**Hand-over after the visit: battery-electric cargo quadcopter**

The customer is a specialist maker. Its dealers sell to clinics and couriers, who fly vaccines, blood and medicines to places with poor roads. They want an industrial cargo quadcopter that a dealer can service with hand tools.

- Volume: 100 a year.
- Job: carry 8 kg out to 5 km, leave it there, and return empty on the same charge.
- Cargo: an insulated box 280 x 200 x 250 mm high. It hangs underneath, on a hanger that the dealers make to suit our fixing.
- Mass: at most 12 kg ready to fly without cargo, so that one person can lift it.
- Test frame: the dealers' frames hold the four motors at 1,170 mm corner to corner, and adjust by 20 mm.
- Transport: with the propellers off, it must pass a 1 m wide van door. Standing ready to fly, it must stay under 800 mm high.
- Landing: fully loaded at 1.5 m/s on firm ground, without damage.
- Weather: showers, wet grass and dust.
- Batteries: changed in the field without tools.
- Loading: people work under it between flights. A stop on the body must keep the drives dead, even if the flight software hangs.
- Spares: users change propellers themselves. A propeller must not fit a motor that turns the other way.
- Cost: parts and labour at or below 6,000 euros, for a dealer price near 14,000.

The maker runs a general shop with machining, sheet metal, printing and assembly. It has the usual suppliers for castings, extrusions, mouldings, composites, rubber, tube, springs, electronics and finishing.

## Design

**What has to be lifted**

I set a working mass of 10.5 kg empty, so 18.5 kg with cargo. The rotors are sized for 19 kg, which is 47 N each in hover. Gusts and climbs need at least twice that, so I ask for 114 N per rotor. Four of them give 2.5 times the loaded weight, and still 2.3 times at 20 kg, the brief's 12 kg plus cargo.

The other hard case is landing. The legs, skids and arms must take a loaded touchdown at 1.5 m/s, and I size them for 1.9.

**Rotors inside a 1,170 mm frame**

The test frame puts neighbouring rotors about 820 mm apart. A 622 mm propeller leaves 197 mm between discs. A 711 mm one would also fit and hover on less power, but torque at equal thrust grows with diameter. Full thrust would then need 3 x 711 / 622 = 3.4 N m, against the motor's 3 N m peak.

The motor is a frameless 62 x 15 mm outrunner kit that drives the propeller directly. A geared motor would be smaller, but adds a wearing part in the rain. At 170 rpm/V the kit gives 0.056 N m/A, so 3 N m takes 53 A. A loaded hover needs about 1.25 N m at 3,850 rpm, against 1.5 rated.

Each rotor runs on a 10 mm shaft in two sealed 6900 bearings, 22 mm apart. The lower one locates the shaft and takes the thrust. The upper one slides, and a wave spring preloads the pair with 48 N.

**Keeping motor and controller alive in the wet**

Each 80 A speed controller sits under its motor, in a closed room in the milled pod. A gasket, a grommet and a bung seal the room, and its finned cover is the heat sink. The motor stays open. Channels under the bell's roof draw air in through eight 6 mm holes, which also drain the well.

**Hinged blades, and propellers that fit one hand only**

The blades hinge on 6 mm shoulder screws and spin opens them, so the root carries little bending in the plane of the disc. At 6,000 rpm a 44 g blade pulls about 2.1 kN. Over the 120 mm² beside the bush that is a mean of 18 MPa. I estimate 50 MPa at the bush's edge, still to be tested.

Moulded PA6-GF30 suits 800 twisted blades a year plus spares. Laid-up carbon blades would be stiffer, but the cost aim rules them out.

Hub screws sit on a 31 mm circle for clockwise rotors and 29 mm for the others. That 1 mm radial offset exceeds the play of an M3 screw in a 3.4 mm hole.

Roots alike for both hands would let a single blade into the wrong hub, where it would push down while its partner lifts. So a clockwise root is 30 mm across on a 24 mm foot, and a counterclockwise one 27 mm all the way down. The stop on each hub has noses that clear its own roots by 0.3 mm. A blade of the other hand, even upside down, meets them about 1 mm short of its pivot, and the screw won't go in. With the hub plate off, though, a wrong pair can be laid on top of the noses and screwed down. The plate then stands about 3 mm or more above the stop instead of 0.3, so that gap must be checked after every change of blades.

**Arms: fixed, and deliberately not too stiff**

Folding arms would shrink the parked machine. With fixed arms and the propellers off it is already about 900 mm square, so hinges would add play and mass for nothing.

Carbon tube and plate would be lighter. The cost aim favours sawn aluminium tube and laser-cut sheet, and without the parachute the mass limit allows them.

The arm is 30 x 1 mm 7075 tube. Full thrust at 350 mm from the sleeve's mouth gives 40 N m, or 62 MPa. A 1.9 m/s landing is worse, at an estimated 360 MPa against a yield of 503.

With 0.85 kg at its end the arm flaps near 38 Hz. An empty hover turns at about 49 Hz and a loaded one at 64. A 2 mm wall would raise the arm to about 51 Hz, right on the empty hover.

A dowel at each end of the tube clocks the motor's axis. The arms rise 4 degrees, which lifts the pods 33 mm and costs 0.2 % of the lift.

**A centre of two plates**

Two 3 mm 6061 plates stand 44 mm apart, with the root sleeves bolted between them. Full thrust gives 51 N m at the sleeve's screws. That becomes a pull and push of about 1.2 kN in the plates' own planes, where thin sheet is strong. The gap also houses the power board.

**Legs around the box, batteries between the legs**

The box sets the height. The cross beams' undersides are 338 mm above ground, which leaves 88 mm below a 250 mm box for hanger and clearance. The struts splay 18 degrees. Just under the beams they stand 316 mm apart inside, against the box's 280.

Packs on the roof would be easy to reach. But 3.1 kg raised by 330 mm lifts the empty machine's centre of gravity by about 100 mm, and the packs would take the satellite receiver's place. So two packs lie end to end on a folded tray between the legs. The tray also ties the legs together. The cargo hangs on four M5 threads in the beams, not on the tray.

The struts are stiff columns. Rubber sleeves and the skids' free ends are the springs. At 1.9 m/s I estimate 2.8 kN per strut and 460 MPa in the skids.

**Power, and a stop that needs no software**

Two 22.2 V, 12 Ah packs in series give 44.4 V and 533 Wh. A loaded hover takes about 2.3 kW, or 52 A. The power board carries a 200 A fuse and a solid-state main switch. It lies in an insulating tub, with a foam seal round each battery socket.

The stop button's break contact feeds the switch's enable, so a broken lead also leaves the drives dead, unless they are already armed. The avionics' 5 V comes from ahead of the switch and stays on.

The transmitter's ordinary stop works through the flight software, and would fail if that hung. So the receiver also has its own lead to a cut-off switch on the power board, which pulls the enable low by itself. It acts after half a second of its stop signal, and latches until the packs are unplugged. Without a signal it does nothing.

Two 12 AWG leads and a signal lead run inside each arm. The 8 AWG pack leads rise to sockets under the board, beyond the reach of the propellers.

**A quiet place for the flight controller**

The controller rides on a 123 g stainless plate on four 0.6 N/mm silicone dampers. With 2.4 N/mm under about 0.19 kg it bounces at 18 Hz, well below arms and rotors.

**Making a hundred a year**

- Sleeves, motor parts, hubs, pods and leg sockets are turned or milled. A few hundred of each would not repay casting tools.
- Plates, tray and brackets are laser cut, and folded where needed.
- The leg tees and the board tub are printed in PA12, with no tool to pay for.
- The canopy is formed from ABS over one tool. Its 3 degree draft lets it release.

**Order of assembly and service**

The lower plate takes leg sockets, spacers, tub and stop button. Then come the arms with their pods, the upper plate, and the power board, which drops in through the upper plate's opening. Legs and tray, avionics deck, canopy and packs follow. Propellers go on last.

Four screws release a propeller and four the canopy. The packs need only straps and plugs.

**Check against the brief**

Two needs are missed, and both hold up the release: the model that follows still lacks the parachute named below, and its hubs can still take a wrong pair of blades.

- 8 kg to 5 km and back empty: to be tested. At 15 m/s and hover power, the way out takes 213 Wh, the way back 91 and two minutes of climbing and landing 77. That is 381 Wh of the 426 in four fifths of the charge. The sum holds up to 11.7 kg empty, parachute included, but then leaves nothing for a headwind, so the test must be flown at the final weight.
- 12 kg: 10.5 kg estimated, to be weighed. Heavier fittings could bring it near 11.2. The parachute comes on top, and could then weigh 0.8 kg at most; the range leaves it only 0.5. Whether one for nearly 20 kg is that light is still to be checked; if not, frame or fittings must lose the difference.
- Box: met, with 18 mm to the struts on each side.
- Test frame: met, 1,168 mm at arm height.
- Van door: met, about 900 mm.
- Height: about 710 mm at the highest blade tip, so met without the parachute. That still needs a place under 800 mm, where it opens clear of the rotors and leaves the satellite receiver its view of the sky.
- Landing at 1.5 m/s: to be drop tested. At 1.9 m/s the skids come close to their 503 MPa yield.
- Showers, wet grass and dust: not shown yet. The packs' balance plugs hang bare about 220 mm above the ground and need caps; then the machine is to be spray tested and dust tested.
- Battery change without tools: met, with two straps and two plugs.
- Service with hand tools: met for whole motors, controllers, arms and legs, which come off by screws and plugs. Motor bearings need a press, so dealers must be able to get complete motors.
- Stop: to be tested. Pressed, the button's make contact pulls the switch's enable low, whatever the software does. It is a lock-out for ground work; turning rotors are stopped from the transmitter. If the flight software hangs, the receiver's cut-off still stops them. Tests must show that neither a stray nor a lost signal works it in flight.
- Propeller hand: met, for a complete propeller by its hub screws and for a single blade by its root. Missed for a wrong pair of blades, which can still be forced in under a raised hub plate. Hub, roots or pivot screws must change so that such a pair can't be screwed down; until then the plate's gap must be checked.
- Cost: not costed; parts and labour must be added up before release. Aluminium instead of laminate, moulded blades and the formed canopy serve it. The parachute works against it, and can take a large part of the 6,000 euros.

Weak spots that stay open:
- Losing one rotor loses the aircraft. It must not come down on people at full speed, so it needs a parachute for its loaded weight that cuts the drives and opens without the flight software; the lowest height at which that works has to be tested, and wherever it flies lower, the ground beneath must be kept clear of people.
- The rotors pass through the arms' resonance as they run up, and meet it again in an empty descent at about 0.6 of hover thrust. The arm's stress there must be worked out and measured, and the arm damped or changed if it is too high.
- Full thrust draws 212 A through a 200 A fuse, from packs rated for a steady 120 A, so it is for seconds only. The flight controller must enforce that, with the shortest time for which packs, plugs and motors are rated at that load; the fuse would carry it for much longer.

design.py (build123d, millimetres) builds the pieces and their assembly, and ends with product, the parts list, where each made piece names the folder of its shop programs. Its other words: bodies: what moves as one, the first standing still; joins: how the copies of a body hold; joints: a tree, each at 0 in the pose drawn; stops: copies that meet at the end of a range; cables: drawn only; order: each copy with the way it comes from, and how far; show: about six seconds of the product at work; carries: the load of its use; yearly: how many are made in a year; spec: the ratings, loads, sizes and flows of such a product; drives: what moves each axis; tools: tool points with their payload; balances: it walks, flies, swims or balances. Part 1 of 3:

FILE: design.py
"""Industrial cargo quadcopter: 1170 mm across the motors, 8 kg of cargo."""

from functools import cache
from math import asin, atan2, cos, degrees, hypot, pi, radians, sin, sqrt, tan

from build123d import *


# ---------------------------------------------------------------- sizes
CLEAR = {3: 3.4, 4: 4.5, 5: 5.5}  # clearance holes
LEAD_IN = 0.5
PRESS = 0.04  # interference of press fits

LOWER_Z, PLATE_T, PLATE_GAP = 571, 3, 44
FLOOR_Z = LOWER_Z + PLATE_T
UPPER_Z = FLOOR_Z + PLATE_GAP
TOP_Z = UPPER_Z + PLATE_T
PLATE_WAIST, PLATE_CORNER, PLATE_FLAT, PLATE_BLEND = 113, 164, 21, 6
SHEET_T, BEND_R = 2, 2
SPACER_D, SPACER_THREAD, SPACER_DRILL = 7, 9, 12
BRACKET_R, DECK_POST_X, DECK_POST_Y = 100, 72, 30
CABLE_SLOT_X, CABLE_WINDOW_R, DRIVER_HOLE = 86, 78, 5
EAR_W, EAR_END, EAR_EDGE = 34, 185, 3  # one corner of the lower plate runs on to the canopy's wall and carries the rangefinder

# Arms: x runs outward from the sleeve's inner end. The sleeves are fixed sockets
DIHEDRAL, SLEEVE_R, SLEEVE_RISE, ARM_L = 4, 115, 20, 470
TUBE_D, TUBE_WALL, TUBE_BORE = 30, 1, 30.1  # the arms flap at 33 to 40 Hz, below the 49 Hz of an empty hover; full thrust gives 62 MPa and 2.8 mm
SLEEVE_D, SLEEVE_L, SLEEVE_BORE, SLEEVE_SOCKET = 36, 120, 28, 60
FLANGE_D, FLANGE_T, FLANGE_W, FLANGE_PITCH = 60, 10, 40, 32
SLEEVE_SCREW_Y, LOWER_SCREW_X, UPPER_SCREW_X = 14, 6, 4
M4_THREAD, M4_DRILL = 8.5, 11.5
ROOT_SCREW_X, ROOT_FLATS, ROOT_FLAT_L, ROOT_FLAT_R = 82, 35, 23, 6.5  # a short screw from each side leaves the bore to the leads
KEY_D, KEY_L, KEY_HOLE, KEY_SLOT, KEY_AT = 3, 6, 2.98, 3.04, 4  # a dowel in a slot at each end of the tube clocks the motor's axis within 0.2 degrees

# Pod: z = 0 on the arm's axis, the collar toward -x
POD_D, POD_HALF, POD_BORE = 70, 18, 65
NECK_X, NECK_W, NECK_BLEND = 37, 40, 7
COLLAR_D, COLLAR_END, COLLAR_FLOOR, COLLAR_PAD_W, COLLAR_PAD_H = 35, 84, 38, 39, 8
LUG_W, LUG_DROP, LUG_END, LUG_BLEND, SLIT_W, SLIT_END = 14, 27, 50, 6.5, 2.5, 45
PINCH_XS, PINCH_Z, LOCK_XS = (-77, -60), -23, (-72, -63)
GROOVE_X, GROOVE_W, GROOVE_DEPTH, GROOVE_ARC, GROOVE_RUN_OUT = -62, 4, 0.7, 80, 12.5  # across the top of the collar
POD_DECK_Z, POD_DECK_T, POD_BLEND = 9, 4, 4.5
COVER_SCREW_R, COVER_BOSS_D, M3_THREAD, M3_DRILL = 30.5, 7, 7, 9.5
ESC_Z, ESC_D, ESC_BASE_D, ESC_BASE_T, ESC_EAR_T, ESC_SCREW_Y, ESC_PAD_D, ESC_NOTCH = 0, 52, 49, 3, 3, 29, 12, 17
THERMAL_T, THERMAL_SET = 1.5, 1.2  # the pad between the controller's base and the cover
ENTRY_D, ENTRY_Z, BUNG_T, ARM_LEAD_D, ARM_LEAD_Z, SIGNAL_LEAD_D, SIGNAL_LEAD_Z = 19, -5, 5, 4.4, -6, 2.4, -1.5  # an XT60 plug passes the entry
GROMMET_X, GROMMET_D, PHASE_D, PHASE_R = 24, 12, 3.5, 2.6  # 14 AWG silicone leads
BULLET_D, BULLET_L, BULLET_X, BULLET_YS, BULLET_Z = 3.5, 6, 4, (0, 5.5, -5.5), -12  # 3.5 mm bullet connectors
INLET_D, INLET_ANGLES = 6, (75, 90, 105, 120)  # on both sides: air enters the motor's well, and rain leaves it
GASKET_T, GASKET_SET, COVER_T, COVER_EDGE = 1, 0.8, 2, 1
COVER_PILOT_D, COVER_PILOT_BORE, COVER_PILOT_H = 53.6, 50.6, 1.8
FIN_D, FIN_H, FIN_T, FIN_GAP, FIN_GAPS = 53, 5, 1.5, 3, 10  # the cover is the controller's heat sink
TUBE_START = SLEEVE_L - SLEEVE_SOCKET
TUBE_L = ARM_L - COLLAR_FLOOR - TUBE_START - 0.5  # the lock screws place the pod, so the sawn end stays clear
COVER_Z = -POD_HALF - GASKET_SET - COVER_T
ESC_T = ESC_Z - (COVER_Z + COVER_T + THERMAL_SET)

# Motor, in the pod's heights: a 62 x 15 outrunner on two sealed 6900 bearings of C3 clearance
BEARING_BORE, BEARING_D, BEARING_W, BEARING_INNER_D = 10, 22, 6, 13.8
BALL_D, BALL_CIRCLE, BALL_PLAY = 3.175, 16, 0.04
MOTOR_HOLES = 30  # four M4 on a 30 x 30 square
BASE_Z, BASE_FLANGE_D, BASE_FLANGE_T, BASE_TUBE_D, BASE_SHOULDER_D, BASE_BORE = 6, 54, 6, 28, 31, 19
SCALLOP_AT, SCALLOP_R = 27, 11
STATOR_Z, STATOR_D, STATOR_H, SLOTS, YOKE_D, TOOTH_W = 19, 62, 15, 24, 37, 3
STATOR_TOP = STATOR_Z + STATOR_H
COIL_R0, COIL_R1, COIL_END = 19.5, 29.5, 2.5
AIR_GAP, MAGNET_T, POLES, BOND = 0.4, 2, 28, 0.05
RING_BORE, RING_H = STATOR_D + 2 * (AIR_GAP + MAGNET_T), 18
CAP_RIM_Z, CAP_CONE_Z, CAP_TOP_Z, CAP_BOSS_D, CAP_RECESS_Z, CAP_NOSE_H = 41, 41.5, 43, 37, 37.5, 1
VANES, FAN_W, FAN_R, FAN_TOP_Z = 12, 8, 23.5, 39.5  # channels under the bell's roof are a fan that draws air through the stator
PUTTY_D, PUTTY_DEPTH, PUTTY_R = 4, 2, 28.5  # a pocket in each vane takes up to 1.4 g mm of balancing putty
RING_SEAT_D = 13  # what bears on a bearing's inner ring
SPACER_BORE, SPACER_COLLAR_D, SPACER_COLLAR_H = 10.2, 18.4, 3  # between the inner rings; its collar centres it until the shaft is in
# the lower bearing locates the rotor and takes its thrust; the upper outer ring slides, and a wave spring pushes it up with 48 N, 4 N more or less for each 0.1 of length
WAVE_D, WAVE_BORE, WAVE_T, WAVES, WAVE_SET, WAVE_FREE = 21.7, 17.5, 0.3, 3, 1.6, 2.8
SHAFT_SHORT = 0.3  # so that the end washer clamps the inner rings and their spacer
SHAFT_HEAD_D, SHAFT_HEAD_H, END_WASHER_T, END_WASHER_BORE, RING_EDGE = 14, 2.5, 2, 4.1, 0.3

# Propeller
CW, CCW = -1, 1
HUB_CIRCLES, HUB_SCREW_ANGLES = {CW: 31, CCW: 29}, (60, 120, 240, 300)  # a propeller screws only to a motor of its own hand
HUB_FLANGE_D, HUB_FLANGE_W, HUB_FLANGE_T, HUB_PILOT_DEPTH = 45, 33, 4, 3
PIVOT_X, PIVOT_D, PIVOT_L, PIVOT_THREAD_L, PIVOT_LEAD_IN = 23, 6, 20, 9.5, 0.3  # shoulder and M5 thread as ISO 7379
PIVOT_HEAD_D, PIVOT_HEAD_H, PIVOT_RELIEF_D, PIVOT_RELIEF_L, PIVOT_WASHER_T = 10, 2.5, 3.9, 2, 1  # the washer puts the nut on full thread
HUB_END_R, HUB_WAIST, HUB_BLEND, HUB_LUG_Z, HUB_LUG_T = 13, 18, 12, 51, 6
STOP_L, STOP_R, STOP_GAP = 14.8, 2, 0.3  # the gap leaves the pivot nuts room to set the friction
HUB_NOSES, NOSE_W, NOSE_BLEND = {CW: (12.4, 3.7), CCW: (13.8, 8)}, 3, 1.5  # distance from the pivot, and height: the stop's noses clear the roots of their own hand by 0.3 and keep the others out
FRICTION_D, FRICTION_BORE, FRICTION_T = 24, 6.2, 1
ROOT_DS, ROOT_T, ROOT_DRAFT = {CW: 30, CCW: 27}, 10, 2  # at 6000 rpm a blade pulls 2.1 kN: 50 MPa at the bush, half of what the damp nylon bears
FOOT_D, FOOT_H = 24, 3  # a clockwise root stands on a narrower foot, which passes the noses of its hub
BUSH_D, BUSH_GROOVE_D, BUSH_GROOVE_W = 15, 14.4, 3  # moulded in
BUSH_BORE = PIVOT_D + 0.02  # reamed with room for its anodising, which runs on the pivot screw
NECK_CHORD, NECK_T = 21, 8.5
CORING_XS, CORING_Y, CORING_W, CORING_Z = (10, 30), 4, 3, 0.5  # two slots under the neck keep its walls even
BLADE_Z = HUB_LUG_Z + HUB_LUG_T + FRICTION_T + ROOT_T / 2
HUB_PLATE_Z = BLADE_Z + ROOT_T / 2 + FRICTION_T
BLADE_CAMBER, TRAILING_EDGE, FOIL_FROM, FOIL_AT = 0.04, 0.8, 12, 52
# distance from the pivot, leading edge, chord, twist, thickness, height of the chord's middle
BLADE_ROWS = [
    *[(x, NECK_CHORD / 2, NECK_CHORD, 0, NECK_T, 0) for x in (4, 9, 14)],
    (23, 12, 24, 4, 7.4, 0), (36, 15, 35, 14, 5.4, -1), (52, 19, 47, 20, 4.5, -3), (63, 21, 51, 19.5, 4.3, -3), (74, 22, 52, 18, 4.1, -3),
    (106, 22, 50, 15, 3.6, -2), (146, 21, 45, 12, 3, -2), (191, 18, 37, 9.5, 2.5, -1), (236, 14, 28, 7.5, 2, -1), (268, 10, 20, 6.5, 1.6, -2), (288, 6, 13, 6, 1.3, -3)]
STOP_X, STOP_Y = PIVOT_X - STOP_L / 2 + STOP_R, HUB_WAIST / 2 - STOP_R
FOLD = round(180 - degrees(atan2(STOP_Y, STOP_X) + asin((NECK_CHORD / 2 + STOP_R) / hypot(STOP_X, STOP_Y))))
ROTOR_ANGLES, SPINS = (99, 67, 105, 74), (CW, CCW, CW, CCW)

CANOPY_Z, CANOPY_H, CANOPY_SIDE, CANOPY_WALL, CANOPY_DRAFT = 564, 126, 83, 1.6, 3
CANOPY_WAIST, CANOPY_CORNER, CANOPY_FLAT, CANOPY_BLEND, CANOPY_EDGE = 121, 186, 22, 18, 12
ROOF_SLOPE, ROOF_SWELL, CROWN_WAIST, CROWN_CORNER, CROWN_FLAT, CROWN_BLEND = 28, 0.45, 31, 38, 8, 10
NOTCH_W, NOTCH_Z = 38, 35
KEYWAY_W, KEYWAY_Z = 28, 28  # over the stop button: turned any other way, the canopy stands on the button
CANOPY_SCREW_Z = 71
BRACKET_W, BRACKET_HEEL, BRACKET_TOP, CLINCH_HOLE = 14, 7, 7, 4.2
PUCK_D, PUCK_H, PUCK_SCREW_R, PUCK_THREAD, PUCK_LEAD_D = 56, 10, 16, 7, 10
PUCK_SCREW_ANGLES = (45, 180, 315)  # uneven, so that the compass goes on one way only
PUCK_RIB_W, PUCK_RIB_H, PUCK_NOSE = 3, 0.8, 2  # a rib across the top ends in a nose that gives the heading
PUCK_Z = CANOPY_Z + CANOPY_H + GASKET_SET

# Landing gear: z runs up the struts from the skid's axis. On ground that grips, the struts are stiff columns; the rubber sleeves and the skids' free ends are the springs.
# A loaded landing at 1.9 m/s takes 5 of the 5.5 mm under the tees: 2.8 kN a strut; skids 460 and arms 360 MPa of 7075's 503, tray 130 of 5052's 193
SKID_Y, SKID_L, SKID_WALL, SKID_SLEEVE_D, SKID_SLEEVE_L = 271, 364, 2, 32, 105
STRUT_X, STRUT_D, STRUT_WALL, STRUT_L, STRUT_START, SPLAY = 55, 16, 1.5, 566, 10, 18
SKID_Z = SKID_SLEEVE_D / 2
LEG_L = (LOWER_Z - SKID_Z) / cos(radians(SPLAY))
SOCKET_FLOOR = LEG_L - STRUT_START - STRUT_L
SOCKET_W, SOCKET_H, SOCKET_BORE, SOCKET_SEAT, SOCKET_SCREWS = 21, 38, 16.05, (-22, 16), (-17, 11)
SOCKET_HEEL, SOCKET_NOSE, SOCKET_LUG, SOCKET_PINCH = 13, 10.5, 19, (13.5, -30)
SOCKET_SLIT_W, SOCKET_SLIT_D, SOCKET_SLIT_AT = 1.5, 50, (28, -32)
NYLON_BORE, NYLON_SLIT = 16.2, 1.2
TEE_D, TEE_L, TEE_H, TEE_WEB, TEE_PINCH, TEE_GUSSET_X, TEE_GUSSET_Z = 21, 42, 42, 11, 13.5, 19, 14
STRUT_HOLE, SOCKET_BOLT_Z, TEE_BOLT_Z, TEE_BOSS_D, TEE_BOSS_W = 3.2, -18, 32, 9, 22  # each strut is bolted through at socket, beam and tee

# Battery tray and packs
TRAY_Z, TRAY_W, TRAY_WALL_L, TRAY_WALL_H, TRAY_CORNER = 354, 78, 340, 34, 5
TRAY_ROOM, TRAY_STOP_W, TRAY_STOP_H = 354, 60, 20  # between the turned-up ends: 7 to spare for each pack
TRAY_WINDOW, TRAY_WINDOW_YS = (26, 46, 6), (40, 126)  # the straps pass between them, under unbroken floor
TRIM_T, TRIM_DEPTH, TRIM_L = 1.5, 7, 330  # a rubber channel on each wall keeps its edge from strap and pack
BEAM_W, BEAM_H, BEAM_EYE, BEAM_BORE, BEAM_BLEND, BEAM_SCREW_X = 12, 16, (22, 27, 9), 16.1, 6.5, 22
BEAM_Z = TRAY_Z - BEAM_H  # the tray lies on the beams
BEAM_Y = SKID_Y - (BEAM_Z + BEAM_H / 2 - SKID_Z) * tan(radians(SPLAY))
PAD_L, PAD_W, PAD_T, PAD_HOLE = 346, 16, 4, 9  # the heads of the tray's screws lie sunk in the pads
PACK_L, PACK_W, PACK_H, PACK_EDGE, PACK_GAP = 170, 68, 65, 5, 4  # 266 Wh in 0.75 litres
PACK_Y = (PACK_L + PACK_GAP) / 2
PACK_Z = TRAY_Z + SHEET_T + PAD_T
PACK_LEAD_X, PACK_LEAD_Y, PACK_LEAD_ZS = 40, -55, (44, 52)
STRAP_W, STRAP_T = 20, 1.5
CARGO_X = 32  # the cargo, up to 220 wide, hangs on two M5 threads in each beam

# Power and avionics
BOARD_FLATS, BOARD_T, BOARD_POST_H, BOARD_POST_X, BOARD_POST_Y, BOARD_HOLE = 110, 2, 10, 21, 44, 3.2
BOARD_Z = FLOOR_Z + BOARD_POST_H
BOARD_TOP = BOARD_Z + BOARD_T
XT60, XT60_PITCH, QS8, QS8_PITCH, PLUG_NOSE = (16, 8.4, 17), 7.2, (26, 13, 24), 13, 8  # plug bodies: width, height, length
ARM_SOCKET_R, PACK_SOCKET_Y = 39, 40
MAIN_SWITCH, MAIN_SWITCH_Y, SWITCH_STAND_OFF = (32, 24, 14), 17, 1.5
XT60_HOLE, XT60_PIN_AT, QS8_HOLE, SWITCH_HOLE, SWITCH_PINS, PIN_L = 2.8, 2.5, 7, 3.2, [(4, -7), (10, -7), (4, 7), (10, 7)], 3
XT60_TAB, XT60_TAB_HOLE, XT60_TAB_PITCH, XT60_TAB_AHEAD = (0.4, 1.4), 1.8, 13.5, 6  # the XT60PW's two mounting tabs
FUSE_X, FUSE_PITCH, FUSE_TAB, FUSE_BODY, TERMINAL, TERMINAL_HOLE, TERMINAL_PITCH = 47, 30, (41, 12, 0.8), (16, 12, 8), (10, 10, 11), 2.5, 7  # MIDI fuse on two four-legged M5 terminals
BOARD_PLUG_X, BOARD_PLUG_PITCH = -48, 13
CUTOFF, CUTOFF_X, CUTOFF_Y = (10, 8, 4), -30, -14  # the receiver's own switch on the power board
TUB_BORE, TUB_WALL, TUB_H, TUB_POST_HOLE = BOARD_FLATS + 2, 1.5, 42, 7  # the board lies in an insulating tub on the closed lower plate
TUB_ARM_NOTCH, TUB_LEAD_NOTCH = (26, 11), (36, 27)  # width, and height of the sill
TUB_COLLAR_GAP, TUB_COLLAR_WALL, SEAL_T, SEAL_SET = 0.3, 3, 2, 1.4  # a collar and a foam seal close the way in round each pack's socket
SAFETY_X, SAFETY_Y, SAFETY_RISE = -25, 116, CANOPY_Z + KEYWAY_Z - FLOOR_Z  # the stop button looks out through the canopy's far wall
SAFETY_D, SAFETY_HOLE, SAFETY_L, SAFETY_THREAD, SAFETY_COLLAR, SAFETY_HEAD, SAFETY_NUT = 16, 16.2, 22, 10, (20, 8), (24, 9), (19, 3)
STAND_W, STAND_H, STAND_L, STAND_SCREW_X, STAND_SCREW_Y = 32, 36, 22, 10, -14  # the button's bracket
RANGER_R, RANGER, RANGER_SCREW_X, RANGER_LEAD_Z = 174, (35, 21, 13), 13, 8  # it looks down beside the cargo
RANGER_LEAD_D, RANGER_GROMMET_D = 2, 10  # the lead's plug passes the grommet's hole
AERIAL_X, AERIAL_Y, TELEMETRY_WHIP, RECEIVER_WHIP, SMA_D, SMA_L = 92, 42, 86, 31, 6.35, 10  # quarter-wave whips under the lower plate, their ground plane; SMA 1/4-36
DECK_POST_H, DECK_L, DECK_W, DECK_WING_W = 12, 158, 74, 64
DECK_Z = TOP_Z + DECK_POST_H
DAMPER_X, DAMPER_Y, DAMPER_H, DAMPER_NECK = 36, 27, 10, 6
DAMPER_D, DAMPER_WALL = 16, 0.8  # 0.6 N/mm each
CARRIER_L, CARRIER_W = 110, 84  # on this steel plate the flight controller bounces at 18 Hz, and pitches and rolls at 21 to 24: below the arms' 33 and the rotors' 49
CARRIER_Z = DECK_Z + SHEET_T + DAMPER_H
CONTROLLER, RADIO, RECEIVER, RADIO_Y = (84, 44, 16), (56, 30, 12), (44, 26, 10), 62
CONTROLLER_Z = CARRIER_Z + SHEET_T
WASHER_T, M3_WASHER_T = 0.8, 0.5  # ISO 7089 M4 and M3
SIGNAL_PLUG, SIGNAL_NOSE, SIGNAL_PITCH, ESC_PORT_X, END_PORT_Y = (8, 4, 7), 4, 1.25, 27, 9  # JST GH

LOW = (Align.CENTER, Align.CENTER, Align.MIN)
HIGH = (Align.CENTER, Align.CENTER, Align.MAX)
FLIP = Rot(180, 0, 0)
LEVEL = Rot(0, DIHEDRAL, 0)  # the plates' directions, seen from an arm
UPRIGHT = Rot(SPLAY, 0, 0)  # the same, seen from a leg
SIDES = (-1, 1)


# ---------------------------------------------------------------- patterns and outlines
def polar(radius, angles):
    return [(radius * cos(radians(a)), radius * sin(radians(a))) for a in angles]


def corners(x, y):
    return [(sx * x, sy * y) for sy in SIDES for sx in SIDES]


def on_diagonals(points):
    return [tuple(Vector(*p).rotate(Axis.Z, a))[:2] for a in range(45, 360, 90) for p in points]


def sleeve_screws(first):
    return [(first + k * FLANGE_PITCH, s * SLEEVE_SCREW_Y) for k in (0, 1) for s in SIDES]


SOCKET_Y = SKID_Y - LEG_L * sin(radians(SPLAY))
BRACKET_SPOTS = polar(BRACKET_R, range(0, 360, 90))
DECK_SPOTS = corners(DECK_POST_X, DECK_POST_Y)
BOARD_SPOTS = corners(BOARD_POST_X, BOARD_POST_Y)
DAMPER_SPOTS = corners(DAMPER_X, DAMPER_Y)
SOCKET_SPOTS = [spot for y in SOCKET_SCREWS for spot in corners(STRUT_X, SOCKET_Y - y)]
LOWER_SPOTS = on_diagonals(sleeve_screws(SLEEVE_R + LOWER_SCREW_X))
UPPER_SPOTS = on_diagonals(sleeve_screws(SLEEVE_R + UPPER_SCREW_X))
RANGER_PLACE = Rot(0, 0, -45) * Pos(0, RANGER_R)
RANGER_SPOTS = [tuple((RANGER_PLACE * Pos(s * RANGER_SCREW_X, 0)).position)[:2] for s in SIDES]
RANGER_GROMMET_SPOT = (AERIAL_X, AERIAL_Y)
STAND_HOLES = [(s * STAND_SCREW_X, STAND_SCREW_Y) for s in SIDES]
STAND_SPOTS = [(SAFETY_X + x, SAFETY_Y + y) for x, y in STAND_HOLES]
AERIAL_SPOTS = [(s * AERIAL_X, -s * AERIAL_Y) for s in SIDES]
MOTOR_SPOTS = corners(MOTOR_HOLES / 2, MOTOR_HOLES / 2)
COVER_SPOTS = polar(COVER_SCREW_R, range(45, 360, 90))
ESC_SPOTS = [(0, s * ESC_SCREW_Y) for s in SIDES]
HUB_SPOTS = {hand: polar(circle / 2, HUB_SCREW_ANGLES) for hand, circle in HUB_CIRCLES.items()}
PIVOT_SPOTS = [(s * PIVOT_X, 0) for s in SIDES]
FAN_ANGLES = range(0, 360, 360 // VANES)
PUTTY_SPOTS = polar(PUTTY_R, [angle + 180 / VANES for angle in FAN_ANGLES])
PUCK_SPOTS = polar(PUCK_SCREW_R, PUCK_SCREW_ANGLES)
ARM_PIN_SPOTS = on_diagonals([(ARM_SOCKET_R + XT60_PIN_AT, s * XT60_PITCH / 2) for s in SIDES])
ARM_TAB_SPOTS = on_diagonals([(ARM_SOCKET_R + XT60_PIN_AT + XT60_TAB_AHEAD, s * XT60_TAB_PITCH / 2) for s in SIDES])
PACK_PIN_SPOTS = corners(QS8_PITCH / 2, PACK_SOCKET_Y)
FUSE_SPOTS = [(FUSE_X, s * FUSE_PITCH / 2) for s in SIDES]
TERMINAL_PINS = corners(TERMINAL_PITCH / 2, TERMINAL_PITCH / 2)
FUSE_PIN_SPOTS = [(x + dx, y + dy) for x, y in FUSE_SPOTS for dx, dy in TERMINAL_PINS]
PHASE_SPOTS = polar(PHASE_R, (0, 120, 240))
SWITCH_PIN_SPOTS = [(x, MAIN_SWITCH_Y + y) for x, y in SWITCH_PINS]


def half_section(points, plane=Plane.XZ):
    """The half section of a turned piece."""
    with BuildSketch(plane) as section:
        Polygon(*points, align=None)
    return section.sketch


def star(waist, corner, flat, blend):
    """The body's plan: four hollow sides between four flat corners."""
    a, b = Vector(corner, -flat).rotate(Axis.Z, 45), Vector(corner, flat).rotate(Axis.Z, -45)
    with BuildSketch() as plan:
        with BuildLine():
            for turn in range(0, 360, 90):
                ThreePointArc(b.rotate(Axis.Z, turn), Vector(waist, 0).rotate(Axis.Z, turn), a.rotate(Axis.Z, turn))
                Line(a.rotate(Axis.Z, turn), b.rotate(Axis.Z, turn + 90))
        make_face()
        fillet(plan.vertices(), blend)
    return plan.face()


def mouth(diameter, size=LEAD_IN):
    """The lead-in of a bore that opens at z = 0 and runs toward -z."""
    with BuildPart() as cone:
        Cone(diameter / 2, diameter / 2 + size, size, align=HIGH)
    return cone.part


def blind_thread(size, thread, drilled):
    """A tapped hole from z = 0 toward -z, with the rest of its core hole."""
    core = {3: 2.5, 4: 3.3}[size] / 2
    with BuildPart() as hole:
        revolve(half_section([(0, 0), (size / 2, 0), (size / 2, -thread), (core, -thread), (core, -drilled), (0, -drilled - 0.6 * core)]), Axis.Z)
    return hole.part


# ---------------------------------------------------------------- centre frame
def make_lower_plate():
    with BuildPart() as plate:
        with BuildSketch():
            add(star(PLATE_WAIST, PLATE_CORNER, PLATE_FLAT, PLATE_BLEND))
            RectangleRounded(EAR_W, EAR_END, EAR_EDGE, rotation=-45, align=(Align.CENTER, Align.MIN))
            with Locations(*LOWER_SPOTS, *SOCKET_SPOTS):
                Circle(CLEAR[4] / 2, mode=Mode.SUBTRACT)
            with Locations(*BRACKET_SPOTS, *DECK_SPOTS, *BOARD_SPOTS, *RANGER_SPOTS, *STAND_SPOTS):
                Circle(CLEAR[3] / 2, mode=Mode.SUBTRACT)
            with Locations((0, -PACK_SOCKET_Y), (0, PACK_SOCKET_Y)):  # the packs' sockets
                RectangleRounded(QS8[0] + 4, QS8[1] + 4, 3, mode=Mode.SUBTRACT)
            with Locations(*AERIAL_SPOTS):
                Circle(SMA_D / 2 + 0.125, mode=Mode.SUBTRACT)
            with Locations(RANGER_GROMMET_SPOT):
                Circle(RANGER_GROMMET_D / 2, mode=Mode.SUBTRACT)
        extrude(amount=PLATE_T)
    return plate.part


def make_upper_plate():
    with BuildPart() as plate:
        with BuildSketch():
            add(star(PLATE_WAIST, PLATE_CORNER, PLATE_FLAT, PLATE_BLEND))
            with Locations(*UPPER_SPOTS):
                Circle(CLEAR[4] / 2, mode=Mode.SUBTRACT)
            with Locations(*BRACKET_SPOTS, *DECK_SPOTS):
                Circle(CLEAR[3] / 2, mode=Mode.SUBTRACT)
            with Locations(*SOCKET_SPOTS):  # a driver reaches the leg sockets' screws
                Circle(DRIVER_HOLE / 2, mode=Mode.SUBTRACT)
            RegularPolygon(BOARD_FLATS / 2 + 2, 8, major_radius=False, rotation=22.5, mode=Mode.SUBTRACT)  # the power board lifts out
            with PolarLocations(CABLE_WINDOW_R, 4, 45):  # a finger reaches each arm's plug
                SlotOverall(60, 24, mode=Mode.SUBTRACT)
            with PolarLocations(CABLE_SLOT_X, 2):
                SlotOverall(40, 12, rotation=90, mode=Mode.SUBTRACT)
        extrude(amount=PLATE_T)
    return plate.part


def make_spacer():
    with BuildPart() as spacer:
        Cylinder(SPACER_D / 2, PLATE_GAP, align=LOW)
        chamfer(spacer.edges().filter_by(GeomType.CIRCLE), 0.3)
        with Locations(FLIP, Pos(0, 0, PLATE_GAP)):
            add(blind_thread(3, SPACER_THREAD, SPACER_DRILL), mode=Mode.SUBTRACT)
    return spacer.part


SLEEVE_SEATS = (LEVEL * Pos(0, 0, -SLEEVE_RISE), LEVEL * Pos(0, 0, PLATE_GAP - SLEEVE_RISE))
SLEEVE_HOLES = [SLEEVE_SEATS[0] * Pos(*spot) * FLIP for spot in sleeve_screws(LOWER_SCREW_X)] + [SLEEVE_SEATS[1] * Pos(*spot) for spot in sleeve_screws(UPPER_SCREW_X)]
ROOT_HOLES = [Pos(ROOT_SCREW_X, s * ROOT_FLATS / 2, 0) * Rot(-90 * s, 0, 0) for s in SIDES]
ROOT_KEY = Pos(TUBE_START + KEY_AT, 0, SLEEVE_D / 2)


def make_root_sleeve():
    body, flange, bore, socket = SLEEVE_D / 2, FLANGE_D / 2, SLEEVE_BORE / 2, TUBE_BORE / 2
    section = [(0, bore + LEAD_IN), (0, body), (SLEEVE_L - 1, body), (SLEEVE_L, body - 1), (SLEEVE_L, socket + LEAD_IN), (SLEEVE_L - LEAD_IN, socket), (TUBE_START, socket), (TUBE_START, bore), (LEAD_IN, bore)]
    with BuildPart() as sleeve:
        with BuildSketch(Plane.YZ, Plane.YZ.offset(FLANGE_PITCH)):
            Circle(flange)
            Circle(body, mode=Mode.SUBTRACT)
        extrude(amount=FLANGE_T)
        with Locations(SLEEVE_SEATS[0]):  # the seats for the plates give the arm its dihedral
            Box(SLEEVE_L, FLANGE_W, PLATE_GAP, align=LOW, mode=Mode.INTERSECT)
        revolve(half_section(section, Plane.XY), Axis.X)
        with BuildSketch(Plane(LEVEL)):  # flats for the root screws' heads
            with Locations(*[(ROOT_SCREW_X, s * (ROOT_FLATS + ROOT_FLAT_L) / 2) for s in SIDES]):
                RectangleRounded(ROOT_FLAT_L, ROOT_FLAT_L, ROOT_FLAT_R)
        extrude(amount=SLEEVE_D, both=True, mode=Mode.SUBTRACT)
        with Locations(*ROOT_HOLES):
            Cylinder(3 / 2, KEY_L, align=HIGH, mode=Mode.SUBTRACT)
        with Locations(ROOT_KEY):
            Cylinder(KEY_HOLE / 2, 2 * KEY_L, mode=Mode.SUBTRACT)
        with Locations(*SLEEVE_HOLES):
            add(blind_thread(4, M4_THREAD, M4_DRILL), mode=Mode.SUBTRACT)
    return sleeve.part


TUBE_HOLES = [ROOT_SCREW_X - TUBE_START] + [ARM_L + x - TUBE_START for x in LOCK_XS]
TUBE_ENDS = (Pos(0, 0, 0), Pos(TUBE_L, 0, 0) * Rot(0, 0, 180))
KEY_SLOT_L = KEY_AT + 1  # to the centre of its round end


def make_arm_tube():
    with BuildPart() as tube:
        with BuildSketch(Plane.YZ):
            Circle(TUBE_D / 2)
            Circle(TUBE_D / 2 - TUBE_WALL, mode=Mode.SUBTRACT)
        extrude(amount=TUBE_L)
        with Locations(*[Pos(x, 0, 0) * Rot(90, 0, 0) for x in TUBE_HOLES]):
            Cylinder(CLEAR[3] / 2, 2 * TUBE_D, mode=Mode.SUBTRACT)
        with BuildSketch():  # the dowels' slots, with a lead-in
            with Locations(*TUBE_ENDS):
                SlotCenterToCenter(2 * KEY_SLOT_L, KEY_SLOT)
                RegularPolygon(KEY_SLOT / 2 + LEAD_IN, 4)
        extrude(amount=TUBE_D, mode=Mode.SUBTRACT)
    return tube.part


def make_arm_dowel():
    with BuildPart() as dowel:
        Cylinder(KEY_D / 2, KEY_L, align=LOW)
        chamfer(dowel.edges().filter_by(GeomType.CIRCLE), 0.3)
    return dowel.part


# ---------------------------------------------------------------- pod
def pod_plan():
    with BuildSketch() as plan:
        Circle(POD_D / 2)
        Rectangle(NECK_X, NECK_W, align=(Align.MAX, Align.CENTER))
        fillet([v for v in plan.vertices() if -NECK_X + 1 < v.X < 0], NECK_BLEND)
    return plan.sketch


def pod_room(pads=False):
    """The speed controller's room, with bosses for the cover's screws; higher up also the pads that carry the controller."""
    with BuildSketch() as room:
        Circle(POD_BORE / 2)
        with Locations(*COVER_SPOTS):
            Circle(COVER_BOSS_D / 2, mode=Mode.SUBTRACT)
        if pads:
            with Locations(*ESC_SPOTS):
                Circle(ESC_PAD_D / 2, mode=Mode.SUBTRACT)
        fillet([v for v in room.vertices() if abs(v.Y) > 1 and hypot(v.X, v.Y) > POD_BORE / 2 - 0.01], POD_BLEND)
    return room.sketch


def collar_section():
    """Seen along the arm: a ring with a pad for the lock screws on each side and the pinch lug below."""
    radius, pad = COLLAR_D / 2, Vector(COLLAR_PAD_W / 2, COLLAR_PAD_H / 2)
    touch = degrees(atan2(pad.Y, pad.X) + pi / 2 - asin(radius / pad.length))
    (x, y), = polar(radius, [touch])
    with BuildSketch() as section:
        Circle(radius)
        Polygon((x, -y), (pad.X, -pad.Y), (pad.X, pad.Y), (x, y), (-x, y), (-pad.X, pad.Y), (-pad.X, -pad.Y), (-x, -y), align=None)
        Rectangle(LUG_W, LUG_DROP, align=(Align.CENTER, Align.MAX))
        fillet([v for v in section.vertices() if abs(abs(v.X) - LUG_W / 2) < 0.01 and -radius < v.Y < 0], LUG_BLEND)
        fillet(section.vertices().group_by(Axis.Y)[0], 2)
    return section.sketch


COLLAR_MOUTH = Pos(-COLLAR_END, 0, 0) * Rot(0, -90, 0)
LOCK_HOLES = [Pos(x, s * COLLAR_PAD_W / 2, 0) * Rot(-90 * s, 0, 0) for s in SIDES for x in LOCK_XS]
PINCH_HOLES = [Pos(x, LUG_W / 2, PINCH_Z) * Rot(-90, 0, 0) for x in PINCH_XS]
INLETS = [Rot(0, 0, s * angle) * Pos(POD_D / 2, 0, POD_DECK_Z + INLET_D / 2 + 0.2) * Rot(0, 90, 0) for s in SIDES for angle in INLET_ANGLES]
POD_KEY = Pos(TUBE_START + TUBE_L - KEY_AT - ARM_L, 0, COLLAR_D / 2)
GROOVE_PATH_R = COLLAR_D / 2 - GROOVE_DEPTH + GROOVE_RUN_OUT


def make_pod_housing():
    under_deck = POD_DECK_Z - POD_DECK_T
    with BuildPart() as pod:
        extrude(pod_plan(), POD_HALF, both=True)
        extrude(Plane.YZ.offset(-COLLAR_END) * collar_section(), COLLAR_END - NECK_X, dir=(1, 0, 0))
        with Locations((-LUG_END, 0, -POD_HALF)):  # the lug stops short of the cover
            Box(LUG_END, NECK_W, LUG_DROP, align=(Align.MIN, Align.CENTER, Align.MAX), mode=Mode.SUBTRACT)
        with Locations((0, 0, POD_DECK_Z)):  # the motor's well
            Cylinder(POD_BORE / 2, POD_HALF, align=LOW, mode=Mode.SUBTRACT)
        extrude(Pos(0, 0, -POD_HALF) * pod_room(), POD_HALF + ESC_Z, dir=(0, 0, 1), mode=Mode.SUBTRACT)
        extrude(Pos(0, 0, ESC_Z) * pod_room(pads=True), under_deck - ESC_Z, dir=(0, 0, 1), mode=Mode.SUBTRACT)
        for spots, diameter in (([(0, 0)], BASE_TUBE_D), (MOTOR_SPOTS, CLEAR[4]), ([(GROMMET_X, 0)], GROMMET_D), (ESC_SPOTS, 3)):
            with Locations(*spots):
                Cylinder(diameter / 2, 2 * POD_HALF, mode=Mode.SUBTRACT)
        with Locations((0, 0, POD_DECK_Z)):
            add(mouth(BASE_TUBE_D), mode=Mode.SUBTRACT)
        with Locations(*[Pos(x, y, -POD_HALF) * FLIP for x, y in COVER_SPOTS]):
            add(blind_thread(3, M3_THREAD, M3_DRILL), mode=Mode.SUBTRACT)
        with Locations(COLLAR_MOUTH):
            Cylinder(TUBE_BORE / 2, COLLAR_END - COLLAR_FLOOR, align=HIGH, mode=Mode.SUBTRACT)
            add(mouth(TUBE_BORE), mode=Mode.SUBTRACT)
        with Locations(Pos(0, 0, ENTRY_Z) * COLLAR_MOUTH):  # the leads come in here
            Cylinder(ENTRY_D / 2, COLLAR_END - ESC_D / 2, align=HIGH, mode=Mode.SUBTRACT)
        with BuildSketch():
            SlotCenterPoint((-COLLAR_END, 0), (-SLIT_END, 0), SLIT_W)
        extrude(amount=-LUG_DROP, mode=Mode.SUBTRACT)
        with Locations(*PINCH_HOLES):
            Cylinder(CLEAR[3] / 2, LUG_W / 2, align=HIGH, mode=Mode.SUBTRACT)
            Cylinder(3 / 2, LUG_W, align=HIGH, mode=Mode.SUBTRACT)
        with Locations(*LOCK_HOLES):
            Cylinder(3 / 2, COLLAR_PAD_W / 4, align=HIGH, mode=Mode.SUBTRACT)
        with Locations(POD_KEY):
            Cylinder(KEY_HOLE / 2, 2 * KEY_L, mode=Mode.SUBTRACT)
        with Locations(*INLETS):
            Cylinder(INLET_D / 2, POD_D - POD_BORE + INLET_D / 2, mode=Mode.SUBTRACT)
        with BuildSketch(Plane.YZ.offset(GROOVE_X)):
            SlotArc(Edge.make_circle(GROOVE_PATH_R, start_angle=90 - GROOVE_ARC / 2, end_angle=90 + GROOVE_ARC / 2), 2 * GROOVE_RUN_OUT)
        extrude(amount=GROOVE_W / 2, both=True, mode=Mode.SUBTRACT)
    return pod.part


def make_pod_gasket():
    with BuildPart() as gasket:
        with BuildSketch():
            Circle(POD_D / 2)
            add(pod_room(), mode=Mode.SUBTRACT)
            with Locations(*COVER_SPOTS):
                Circle(3.2 / 2, mode=Mode.SUBTRACT)
        extrude(amount=GASKET_T)
    return gasket.part


FIN_GAP_YS = [(k - (FIN_GAPS - 1) / 2) * (FIN_T + FIN_GAP) for k in range(FIN_GAPS)]


def make_pod_cover():
    with BuildPart() as cover:
        Cylinder(POD_D / 2, COVER_T, align=LOW)
        chamfer(cover.edges().group_by(Axis.Z)[0], COVER_EDGE)
        with BuildSketch(Plane.XY.offset(COVER_T)):  # a ring pilots it between the housing's bosses
            Circle(COVER_PILOT_D / 2)
            Circle(COVER_PILOT_BORE / 2, mode=Mode.SUBTRACT)
        extrude(amount=COVER_PILOT_H)
        with BuildSketch():
            Circle(FIN_D / 2)
            with Locations(*[(0, y) for y in FIN_GAP_YS]):
                Rectangle(POD_D, FIN_GAP, mode=Mode.SUBTRACT)
        extrude(amount=-FIN_H)
        with Locations(*COVER_SPOTS):
            Hole(CLEAR[3] / 2)
    return cover.part


BULLETS = [Pos(BULLET_X, y, BULLET_Z) * Rot(0, 90, 0) for y in BULLET_YS]


def controller_plan(diameter):
    """The speed controller's outline, with the notch for the phase leads."""
    with BuildSketch() as plan:
        Circle(diameter / 2)
        with Locations((BULLET_X, 0)):
            Rectangle(ESC_D, ESC_NOTCH, align=(Align.MIN, Align.CENTER), mode=Mode.SUBTRACT)
    return plan.sketch


def make_speed_controller():
    with BuildPart() as unit:
        extrude(controller_plan(ESC_D), ESC_BASE_T - ESC_T)
        extrude(controller_plan(ESC_BASE_D), -ESC_T)  # its aluminium base faces the cover
        with BuildSketch():
            SlotCenterToCenter(2 * ESC_SCREW_Y, 6.4, rotation=90)
            with Locations(*ESC_SPOTS):
                Circle(CLEAR[3] / 2, mode=Mode.SUBTRACT)
        extrude(amount=-ESC_EAR_T)
        with Locations(*BULLETS):
            Cylinder(BULLET_D / 2, BULLET_L + 1, align=HIGH, mode=Mode.SUBTRACT)
    return unit.part


def make_thermal_pad():
    with BuildPart() as pad:
        extrude(controller_plan(ESC_BASE_D), THERMAL_T)
    return pad.part


def make_phase_plug():
    with BuildPart() as plug:
        Cylinder(BULLET_D / 2, BULLET_L, align=HIGH)
        chamfer(plug.edges().group_by(Axis.Z)[0], 0.3)
        Cylinder(BULLET_D / 2 - 0.4, BULLET_L, align=HIGH, mode=Mode.SUBTRACT)
        with PolarLocations(0, 2, angular_range=180):  # two slits make four spring fingers, drawn as they sit in the socket
            Box(2 * BULLET_D, 0.5, BULLET_L, align=HIGH, mode=Mode.SUBTRACT)
        Cylinder(2.3, BULLET_L, align=LOW)
    return plug.part


def grommet_of(hole, wall, spots, lead):
    waist, lip, barb = hole / 2, 1.5, 0.6
    with BuildPart() as grommet:
        revolve(half_section([(0, -lip), (waist - barb, -lip), (waist + barb, 0), (waist, 0), (waist, wall), (waist + lip, wall), (waist + lip, wall + lip), (0, wall + lip)]), Axis.Z)
        with Locations(*spots):
            Hole(lead / 2)
    return grommet.part


def make_grommet():
    return grommet_of(GROMMET_D, POD_DECK_T, PHASE_SPOTS, PHASE_D)


def make_entry_bung():
    """It shuts the controller's room toward the arm, and grips the leads."""
    with BuildPart() as bung:
        with BuildSketch(Plane.YZ):
            with Locations((0, ENTRY_Z)):
                Circle(ENTRY_D / 2 + 0.7)
            with Locations(*[(s * XT60_PITCH / 2, ARM_LEAD_Z) for s in SIDES]):
                Circle(ARM_LEAD_D / 2, mode=Mode.SUBTRACT)
            with Locations((0, SIGNAL_LEAD_Z)):
                Circle(SIGNAL_LEAD_D / 2, mode=Mode.SUBTRACT)
        extrude(amount=BUNG_T)
    return bung.part


# ---------------------------------------------------------------- motor
BASE_H = STATOR_TOP - BASE_Z
BASE_FLANGE_Z = POD_DECK_Z - BASE_Z
BASE_SPIGOT_D = BASE_TUBE_D - BOND
LOWER_SEAT_D, UPPER_SEAT_D, UPPER_SEAT_L = BEARING_D - 0.01, BEARING_D + 0.01, BEARING_W + WAVE_SET  # M7 grips, H7 slides
SCALLOP_SPOTS = polar(SCALLOP_AT, range(0, 360, 90))


def make_motor_base():
    tube, flange, shoulder, seat, slide, c = BASE_SPIGOT_D / 2, BASE_FLANGE_D / 2, BASE_SHOULDER_D / 2, LOWER_SEAT_D / 2, UPPER_SEAT_D / 2, LEAD_IN
    low, high, stator = BASE_FLANGE_Z, BASE_FLANGE_Z + BASE_FLANGE_T, STATOR_Z - BASE_Z
    section = [(seat + c, 0), (tube - c, 0), (tube, c), (tube, low), (flange, low), (flange, high), (shoulder, high), (shoulder, stator), (tube, stator), (tube, BASE_H - c), (tube - c, BASE_H),
               (slide + c, BASE_H), (slide, BASE_H - c), (slide, BASE_H - UPPER_SEAT_L), (BASE_BORE / 2, BASE_H - UPPER_SEAT_L), (BASE_BORE / 2, BEARING_W), (seat, BEARING_W), (seat, c)]
    with BuildPart() as base:
        revolve(half_section(section), Axis.Z)
        with Locations(*SCALLOP_SPOTS):
            Cylinder(SCALLOP_R, BASE_H, align=LOW, mode=Mode.SUBTRACT)
        with Locations(*MOTOR_SPOTS):
            Cylinder(4 / 2, BASE_H, align=LOW, mode=Mode.SUBTRACT)
    return base.part


def make_stator_core():
    with BuildPart() as core:
        with BuildSketch():
            Circle(STATOR_D / 2)
            Circle(STATOR_D / 2 - 1, mode=Mode.SUBTRACT)
            with PolarLocations(STATOR_D / 2, SLOTS, 180 / SLOTS):  # slot openings
                Rectangle(4, 1.6, mode=Mode.SUBTRACT)
            with PolarLocations(0, SLOTS):
                Rectangle(STATOR_D / 2 - 0.5, TOOTH_W, align=(Align.MIN, Align.CENTER))
            Circle(YOKE_D / 2)
            Circle(BASE_TUBE_D / 2, mode=Mode.SUBTRACT)
        extrude(amount=STATOR_H)
    return core.part


def make_stator_winding():
    inner, outer = (r * tan(pi / SLOTS) - 0.2 for r in (COIL_R0, COIL_R1))
    with BuildPart() as coil:
        with BuildSketch(Plane.XY.offset(-COIL_END)):
            Polygon((COIL_R0, -inner), (COIL_R1, -outer), (COIL_R1, outer), (COIL_R0, inner), align=None)
        extrude(amount=STATOR_H + 2 * COIL_END)
        chamfer([e for e in coil.edges() if abs(e.center().X - (COIL_R0 + COIL_R1) / 2) < 1], 1.2)
        Box(STATOR_D, TOOTH_W, STATOR_H, align=LOW, mode=Mode.SUBTRACT)
    with BuildPart() as winding:
        with BuildSketch(Plane.XY.offset(-COIL_END + 0.3)):  # the links between the coils
            Circle(COIL_R0 + 1.5)
            Circle(COIL_R0 - 0.5, mode=Mode.SUBTRACT)
        extrude(amount=1.5)
        with PolarLocations(0, SLOTS):
            add(coil.part)
    return winding.part


def make_magnet_ring():
    with BuildPart() as magnets:
        with BuildSketch():
            Circle((RING_BORE - BOND) / 2)
            Circle(STATOR_D / 2 + AIR_GAP, mode=Mode.SUBTRACT)
            with PolarLocations(STATOR_D / 2 + AIR_GAP, POLES, 180 / POLES):
                Rectangle(3, 1, mode=Mode.SUBTRACT)
        extrude(amount=STATOR_H)
    return magnets.part


def make_flux_ring():
    with BuildPart() as ring:
        Cylinder(POD_D / 2, RING_H, align=LOW)
        Hole(RING_BORE / 2)
        chamfer(ring.edges().filter_by(GeomType.CIRCLE), RING_EDGE)
    return ring.part


CAP_H = CAP_TOP_Z - STATOR_TOP
CAP_SPIGOT_D, CAP_SPIGOT_H = RING_BORE - BOND, STATOR_Z + RING_H - STATOR_TOP
CAP_RECESS_D = STATOR_D + 2 * AIR_GAP


def bell_cap_of(hand):
    spigot, rim, boss, bore, recess = CAP_SPIGOT_D / 2, POD_D / 2, CAP_BOSS_D / 2, BEARING_BORE / 2, CAP_RECESS_D / 2
    edge, cone, roof = (z - STATOR_TOP for z in (CAP_RIM_Z, CAP_CONE_Z, CAP_RECESS_Z))
    section = [(bore, 0), (RING_SEAT_D / 2, 0), (RING_SEAT_D / 2, CAP_NOSE_H), (boss, CAP_NOSE_H), (boss, roof), (recess, roof), (recess, 0), (spigot - LEAD_IN, 0), (spigot, LEAD_IN),
               (spigot, CAP_SPIGOT_H), (rim, CAP_SPIGOT_H), (rim, edge - 1), (rim - 1, edge), (boss, cone), (boss, CAP_H), (bore + LEAD_IN, CAP_H), (bore, CAP_H - LEAD_IN)]
    with BuildPart() as cap:
        revolve(half_section(section), Axis.Z)
        with BuildSketch():
            with PolarLocations((FAN_R + POD_D) / 2, VANES):
                SlotCenterToCenter(POD_D - FAN_R, FAN_W)
        extrude(amount=FAN_TOP_Z - STATOR_TOP, mode=Mode.SUBTRACT)
        with Locations(*PUTTY_SPOTS):
            Cylinder(PUTTY_D / 2, roof + PUTTY_DEPTH, align=LOW, mode=Mode.SUBTRACT)
        with Locations(*HUB_SPOTS[hand]):
            Hole(3 / 2)
    return cap.part


def make_bell_cap():
    return bell_cap_of(CW)


def make_bell_cap_ccw():
    return bell_cap_of(CCW)


SHAFT_Z = BASE_Z + SHAFT_SHORT
SHAFT_L, SHAFT_JOURNAL_L = CAP_TOP_Z - SHAFT_Z, STATOR_TOP - SHAFT_Z
SHAFT_JOURNAL_D = BEARING_BORE + 0.005  # k5
SHAFT_PRESS_D, SHAFT_PILOT_D = BEARING_BORE + PRESS, SHAFT_HEAD_D - 0.04


def make_motor_shaft():
    journal, seat, head, top = SHAFT_JOURNAL_D / 2, SHAFT_PRESS_D / 2, SHAFT_PILOT_D / 2, SHAFT_L + SHAFT_HEAD_H
    section = [(0, 0), (journal - LEAD_IN, 0), (journal, LEAD_IN), (journal, SHAFT_JOURNAL_L), (seat, SHAFT_JOURNAL_L + LEAD_IN), (seat, SHAFT_L), (head, SHAFT_L), (head, top - LEAD_IN), (head - LEAD_IN, top), (0, top)]
    with BuildPart() as shaft:
        revolve(half_section(section), Axis.Z)
        with Locations(FLIP):
            add(blind_thread(4, M4_THREAD, M4_DRILL), mode=Mode.SUBTRACT)
    return shaft.part


def ring_of(outside, bore, height):
    with BuildPart() as ring:
        Cylinder(outside / 2, height, align=LOW)
        Hole(bore / 2)
    return ring.part


def make_end_washer():
    return ring_of(RING_SEAT_D, END_WASHER_BORE, END_WASHER_T)


BEARING_SPACER_L = BASE_H - 2 * BEARING_W

def make_bearing_spacer():
    with BuildPart() as spacer:
        Cylinder(RING_SEAT_D / 2, BEARING_SPACER_L, align=LOW)
        with Locations((0, 0, BEARING_SPACER_L / 2)):
            Cylinder(SPACER_COLLAR_D / 2, SPACER_COLLAR_H)
        Hole(SPACER_BORE / 2)
    return spacer.part


def make_wave_spring():
    angles, swing, middle = range(0, 360, 15), (WAVE_SET - WAVE_T) / 2 + 0.1, (WAVE_SET - WAVE_T) / 2
    rims = [Edge.make_spline([Vector(x, y, middle + swing * cos(radians(WAVES * a))) for a, (x, y) in zip(angles, polar(d / 2, angles))], periodic=True) for d in (WAVE_BORE, WAVE_D)]
    with BuildPart() as spring:
        add(Solid.extrude(Face.make_surface_from_curves(*rims), (0, 0, WAVE_T)))
    return spring.part


def make_bearing_inner():
    with BuildPart() as ring:
        add(ring_of(BEARING_INNER_D, BEARING_BORE, BEARING_W))
        with Locations((0, 0, BEARING_W / 2)):  # the raceway
            Torus(BALL_CIRCLE / 2, BALL_D / 2 + BALL_PLAY, mode=Mode.SUBTRACT)
    return ring.part


def make_bearing_outer():
    with BuildPart() as ring:
        add(ring_of(BEARING_D, BEARING_INNER_D + 0.6, BEARING_W))
        with Locations((0, 0, BEARING_W / 2)):
            Torus(BALL_CIRCLE / 2, BALL_D / 2)
    return ring.part


# ---------------------------------------------------------------- propeller
def hub_plan():
    with BuildSketch() as plan:
        Rectangle(2 * PIVOT_X, HUB_WAIST)
        with Locations(*PIVOT_SPOTS):
            Circle(HUB_END_R)
        fillet([v for v in plan.vertices() if abs(v.X) < PIVOT_X], HUB_BLEND)
    return plan.sketch


def hub_flange_plan():
    with BuildSketch() as plan:
        Circle(HUB_FLANGE_D / 2)
        Rectangle(HUB_FLANGE_W, 2 * HUB_FLANGE_D, mode=Mode.INTERSECT)
    return plan.sketch


def hub_nose_plan(hand):
    """The stop with its noses, which let in only the roots of that hand."""
    with BuildSketch() as plan:
        add(hub_stop_plan())
        Rectangle(2 * (PIVOT_X - HUB_NOSES[hand][0]), NOSE_W)
        fillet([v for v in plan.vertices() if abs(v.X) < STOP_L / 2 + 0.01 and abs(v.Y) < NOSE_W], NOSE_BLEND)
    return plan.sketch


def hub_stop_plan():
    with BuildSketch() as plan:
        RectangleRounded(STOP_L, HUB_WAIST, STOP_R)
    return plan.sketch


HUB_UNDER, HUB_SEAT, HUB_H = HUB_LUG_Z - CAP_TOP_Z, HUB_LUG_Z + HUB_LUG_T - CAP_TOP_Z, HUB_PLATE_Z - STOP_GAP - CAP_TOP_Z


def hub_of(hand):
    with BuildPart() as hub:
        extrude(hub_plan(), HUB_UNDER)
        extrude(hub_flange_plan(), HUB_UNDER, mode=Mode.INTERSECT)
        extrude(hub_flange_plan(), HUB_FLANGE_T)
        extrude(Pos(0, 0, HUB_UNDER) * hub_plan(), HUB_LUG_T)
        extrude(Pos(0, 0, HUB_SEAT) * hub_stop_plan(), HUB_H - HUB_SEAT)  # the folded blades stop against it
        extrude(Pos(0, 0, HUB_SEAT) * hub_nose_plan(hand), HUB_NOSES[hand][1])
        with Locations(*PIVOT_SPOTS):
            Hole(PIVOT_D / 2)
        with Locations(*[(x, y, HUB_SEAT) for x, y in PIVOT_SPOTS]):
            add(mouth(PIVOT_D, PIVOT_LEAD_IN), mode=Mode.SUBTRACT)
        with Locations(*HUB_SPOTS[hand]):
            Hole(CLEAR[3] / 2)
        with Locations(FLIP):
            Cylinder(SHAFT_HEAD_D / 2, HUB_PILOT_DEPTH, align=HIGH, mode=Mode.SUBTRACT)
            add(mouth(SHAFT_HEAD_D), mode=Mode.SUBTRACT)
    return hub.part


def make_hub():
    return hub_of(CW)


def make_hub_ccw():
    return hub_of(CCW)


def make_hub_plate():
    with BuildPart() as plate:
        extrude(hub_plan(), PLATE_T)
        with Locations(*PIVOT_SPOTS):
            Hole(PIVOT_D / 2)
    return plate.part


def blade_point(row, along, side, hand):
    """A point of a blade section: along runs from the leading edge (0) to the trailing edge (1); side is 1 above, -1 below, 0 on the camber line."""
    x, lead, chord, twist, thickness, height = row
    foil = min(max((x - FOIL_FROM) / (FOIL_AT - FOIL_FROM), 0), 1)
    neck = 0.46 * sqrt(1 - (2 * along - 1) ** 4)
    naca = 1.4845 * sqrt(along) - 0.63 * along - 1.758 * along**2 + 1.4215 * along**3 - 0.518 * along**4
    half = thickness * (neck + foil * (naca - neck)) + TRAILING_EDGE / 2 * along
    rise = 4 * BLADE_CAMBER * foil * chord * along * (1 - along) + side * half
    point = Vector(x, lead - chord * cos(radians(twist)) / 2, height) + Vector(0, chord * (0.5 - along), rise).rotate(Axis.X, twist)
    return Vector(point.X, hand * point.Y, point.Z)


BLADE_STATIONS = [(1 - cos(pi * k / 8)) / 2 for k in range(9)]


def blade_section(row, hand):
    points = [blade_point(row, s, 1, hand) for s in BLADE_STATIONS[::-1]] + [blade_point(row, s, -1, hand) for s in BLADE_STATIONS[1:]]
    return Face(Wire([Edge.make_spline(points, parameters=list(range(len(points)))), Edge.make_line(points[-1], points[0])]))


# the bush's outside, from below; the nylon in its groove keys it
BUSH_SIDE = [(BUSH_D / 2, -ROOT_T / 2), (BUSH_D / 2, -BUSH_GROOVE_W / 2), (BUSH_GROOVE_D / 2, -BUSH_GROOVE_W / 2), (BUSH_GROOVE_D / 2, BUSH_GROOVE_W / 2), (BUSH_D / 2, BUSH_GROOVE_W / 2), (BUSH_D / 2, ROOT_T / 2)]


def make_root_bush():
    bore, end, c = BUSH_BORE / 2, ROOT_T / 2, PIVOT_LEAD_IN
    with BuildPart() as bush:
        revolve(half_section([*BUSH_SIDE, (bore + c, end), (bore, end - c), (bore, c - end), (bore + c, -end)]), Axis.Z)
    return bush.part


def blade_coring():
    with BuildPart() as cores:
        with BuildSketch(Plane.XY.offset(CORING_Z)):
            with Locations(*[(sum(CORING_XS) / 2, s * CORING_Y) for s in SIDES]):
                SlotCenterToCenter(CORING_XS[1] - CORING_XS[0], CORING_W)
        extrude(amount=-ROOT_T, taper=-ROOT_DRAFT)
    return cores.part


@cache
def blade_of(hand):
    """A blade with the root of that hand; the rest is drawn counterclockwise."""
    radius, end, slope = ROOT_DS[hand] / 2, ROOT_T / 2, tan(radians(ROOT_DRAFT))
    below = [(radius - end * slope, -end)]
    if hand == CW:
        step = FOOT_H - end
        below = [(FOOT_D / 2, -end), (FOOT_D / 2 + FOOT_H * slope, step), (radius + step * slope, step)]
    with BuildPart() as blade:
        loft([blade_section(row, 1) for row in BLADE_ROWS])
        revolve(half_section([(0, -end), *below, (radius, 0), (radius - end * slope, end), (0, end)], Plane.XZ.rotated((0, 0, 180))), Axis.Z)
        revolve(half_section([(0, -ROOT_T / 2), *BUSH_SIDE, (0, ROOT_T / 2)]), Axis.Z, mode=Mode.SUBTRACT)
        add(blade_coring(), mode=Mode.SUBTRACT)
    return blade.part


def make_blade_ccw():
    return blade_of(CCW)


def make_blade_cw():
    with BuildPart() as blade:
        add(blade_of(CW))
        mirror(about=Plane.XZ, mode=Mode.REPLACE)
    return blade.part


def make_friction_washer():
    return ring_of(FRICTION_D, FRICTION_BORE, FRICTION_T)


def make_pivot_screw():
    with BuildPart() as screw:
        Cylinder(PIVOT_HEAD_D / 2, PIVOT_HEAD_H, align=LOW)
        chamfer(screw.edges().group_by(Axis.Z)[-1], LEAD_IN)
        Cylinder(PIVOT_D / 2 - 0.02, PIVOT_L, align=HIGH)
        Cylinder(PIVOT_RELIEF_D / 2, PIVOT_L + PIVOT_RELIEF_L, align=HIGH)
        with Locations((0, 0, -PIVOT_L - PIVOT_RELIEF_L)):
            Cylinder(5 / 2, PIVOT_THREAD_L - PIVOT_RELIEF_L, align=HIGH)
        with BuildSketch(Plane.XY.offset(PIVOT_HEAD_H)):
            RegularPolygon(3 / 2, 6, major_radius=False)
        extrude(amount=-2, mode=Mode.SUBTRACT)
    return screw.part


# ---------------------------------------------------------------- canopy
def canopy_body(wall=0, drop=0):
    """The canopy as a solid; with wall, the room inside it, run on below the rim by drop."""
    draft = radians(CANOPY_DRAFT)

    def sizes(inset):
        return CANOPY_WAIST - inset, CANOPY_CORNER - inset, CANOPY_FLAT - 0.5 * inset, CANOPY_BLEND - 0.7 * inset

    centre = Vector(CANOPY_SIDE * tan(draft) + CANOPY_EDGE * cos(draft), CANOPY_SIDE - CANOPY_EDGE * sin(draft))
    turns = [CANOPY_DRAFT + (90 - ROOF_SLOPE - CANOPY_DRAFT) * k / 4 for k in range(5)]
    edge = [(sizes(centre.X - x), centre.Y + z) for x, z in polar(CANOPY_EDGE - wall, turns)]
    side = [(sizes(wall / cos(draft) - drop * tan(draft)), -drop), edge[0]]
    (eaves, eaves_z), crown = edge[-1], (CROWN_WAIST, CROWN_CORNER, CROWN_FLAT, CROWN_BLEND)
    roof = [([a + (b - a) * f for a, b in zip(eaves, crown)], eaves_z + (CANOPY_H - wall - eaves_z) * (f + ROOF_SWELL * f * (1 - f))) for f in (k / 6 for k in range(7))]
    with BuildPart() as body:
        for band in (side, edge, roof):
            loft([Pos(0, 0, z) * star(*plan) for plan, z in band])
    return body.part
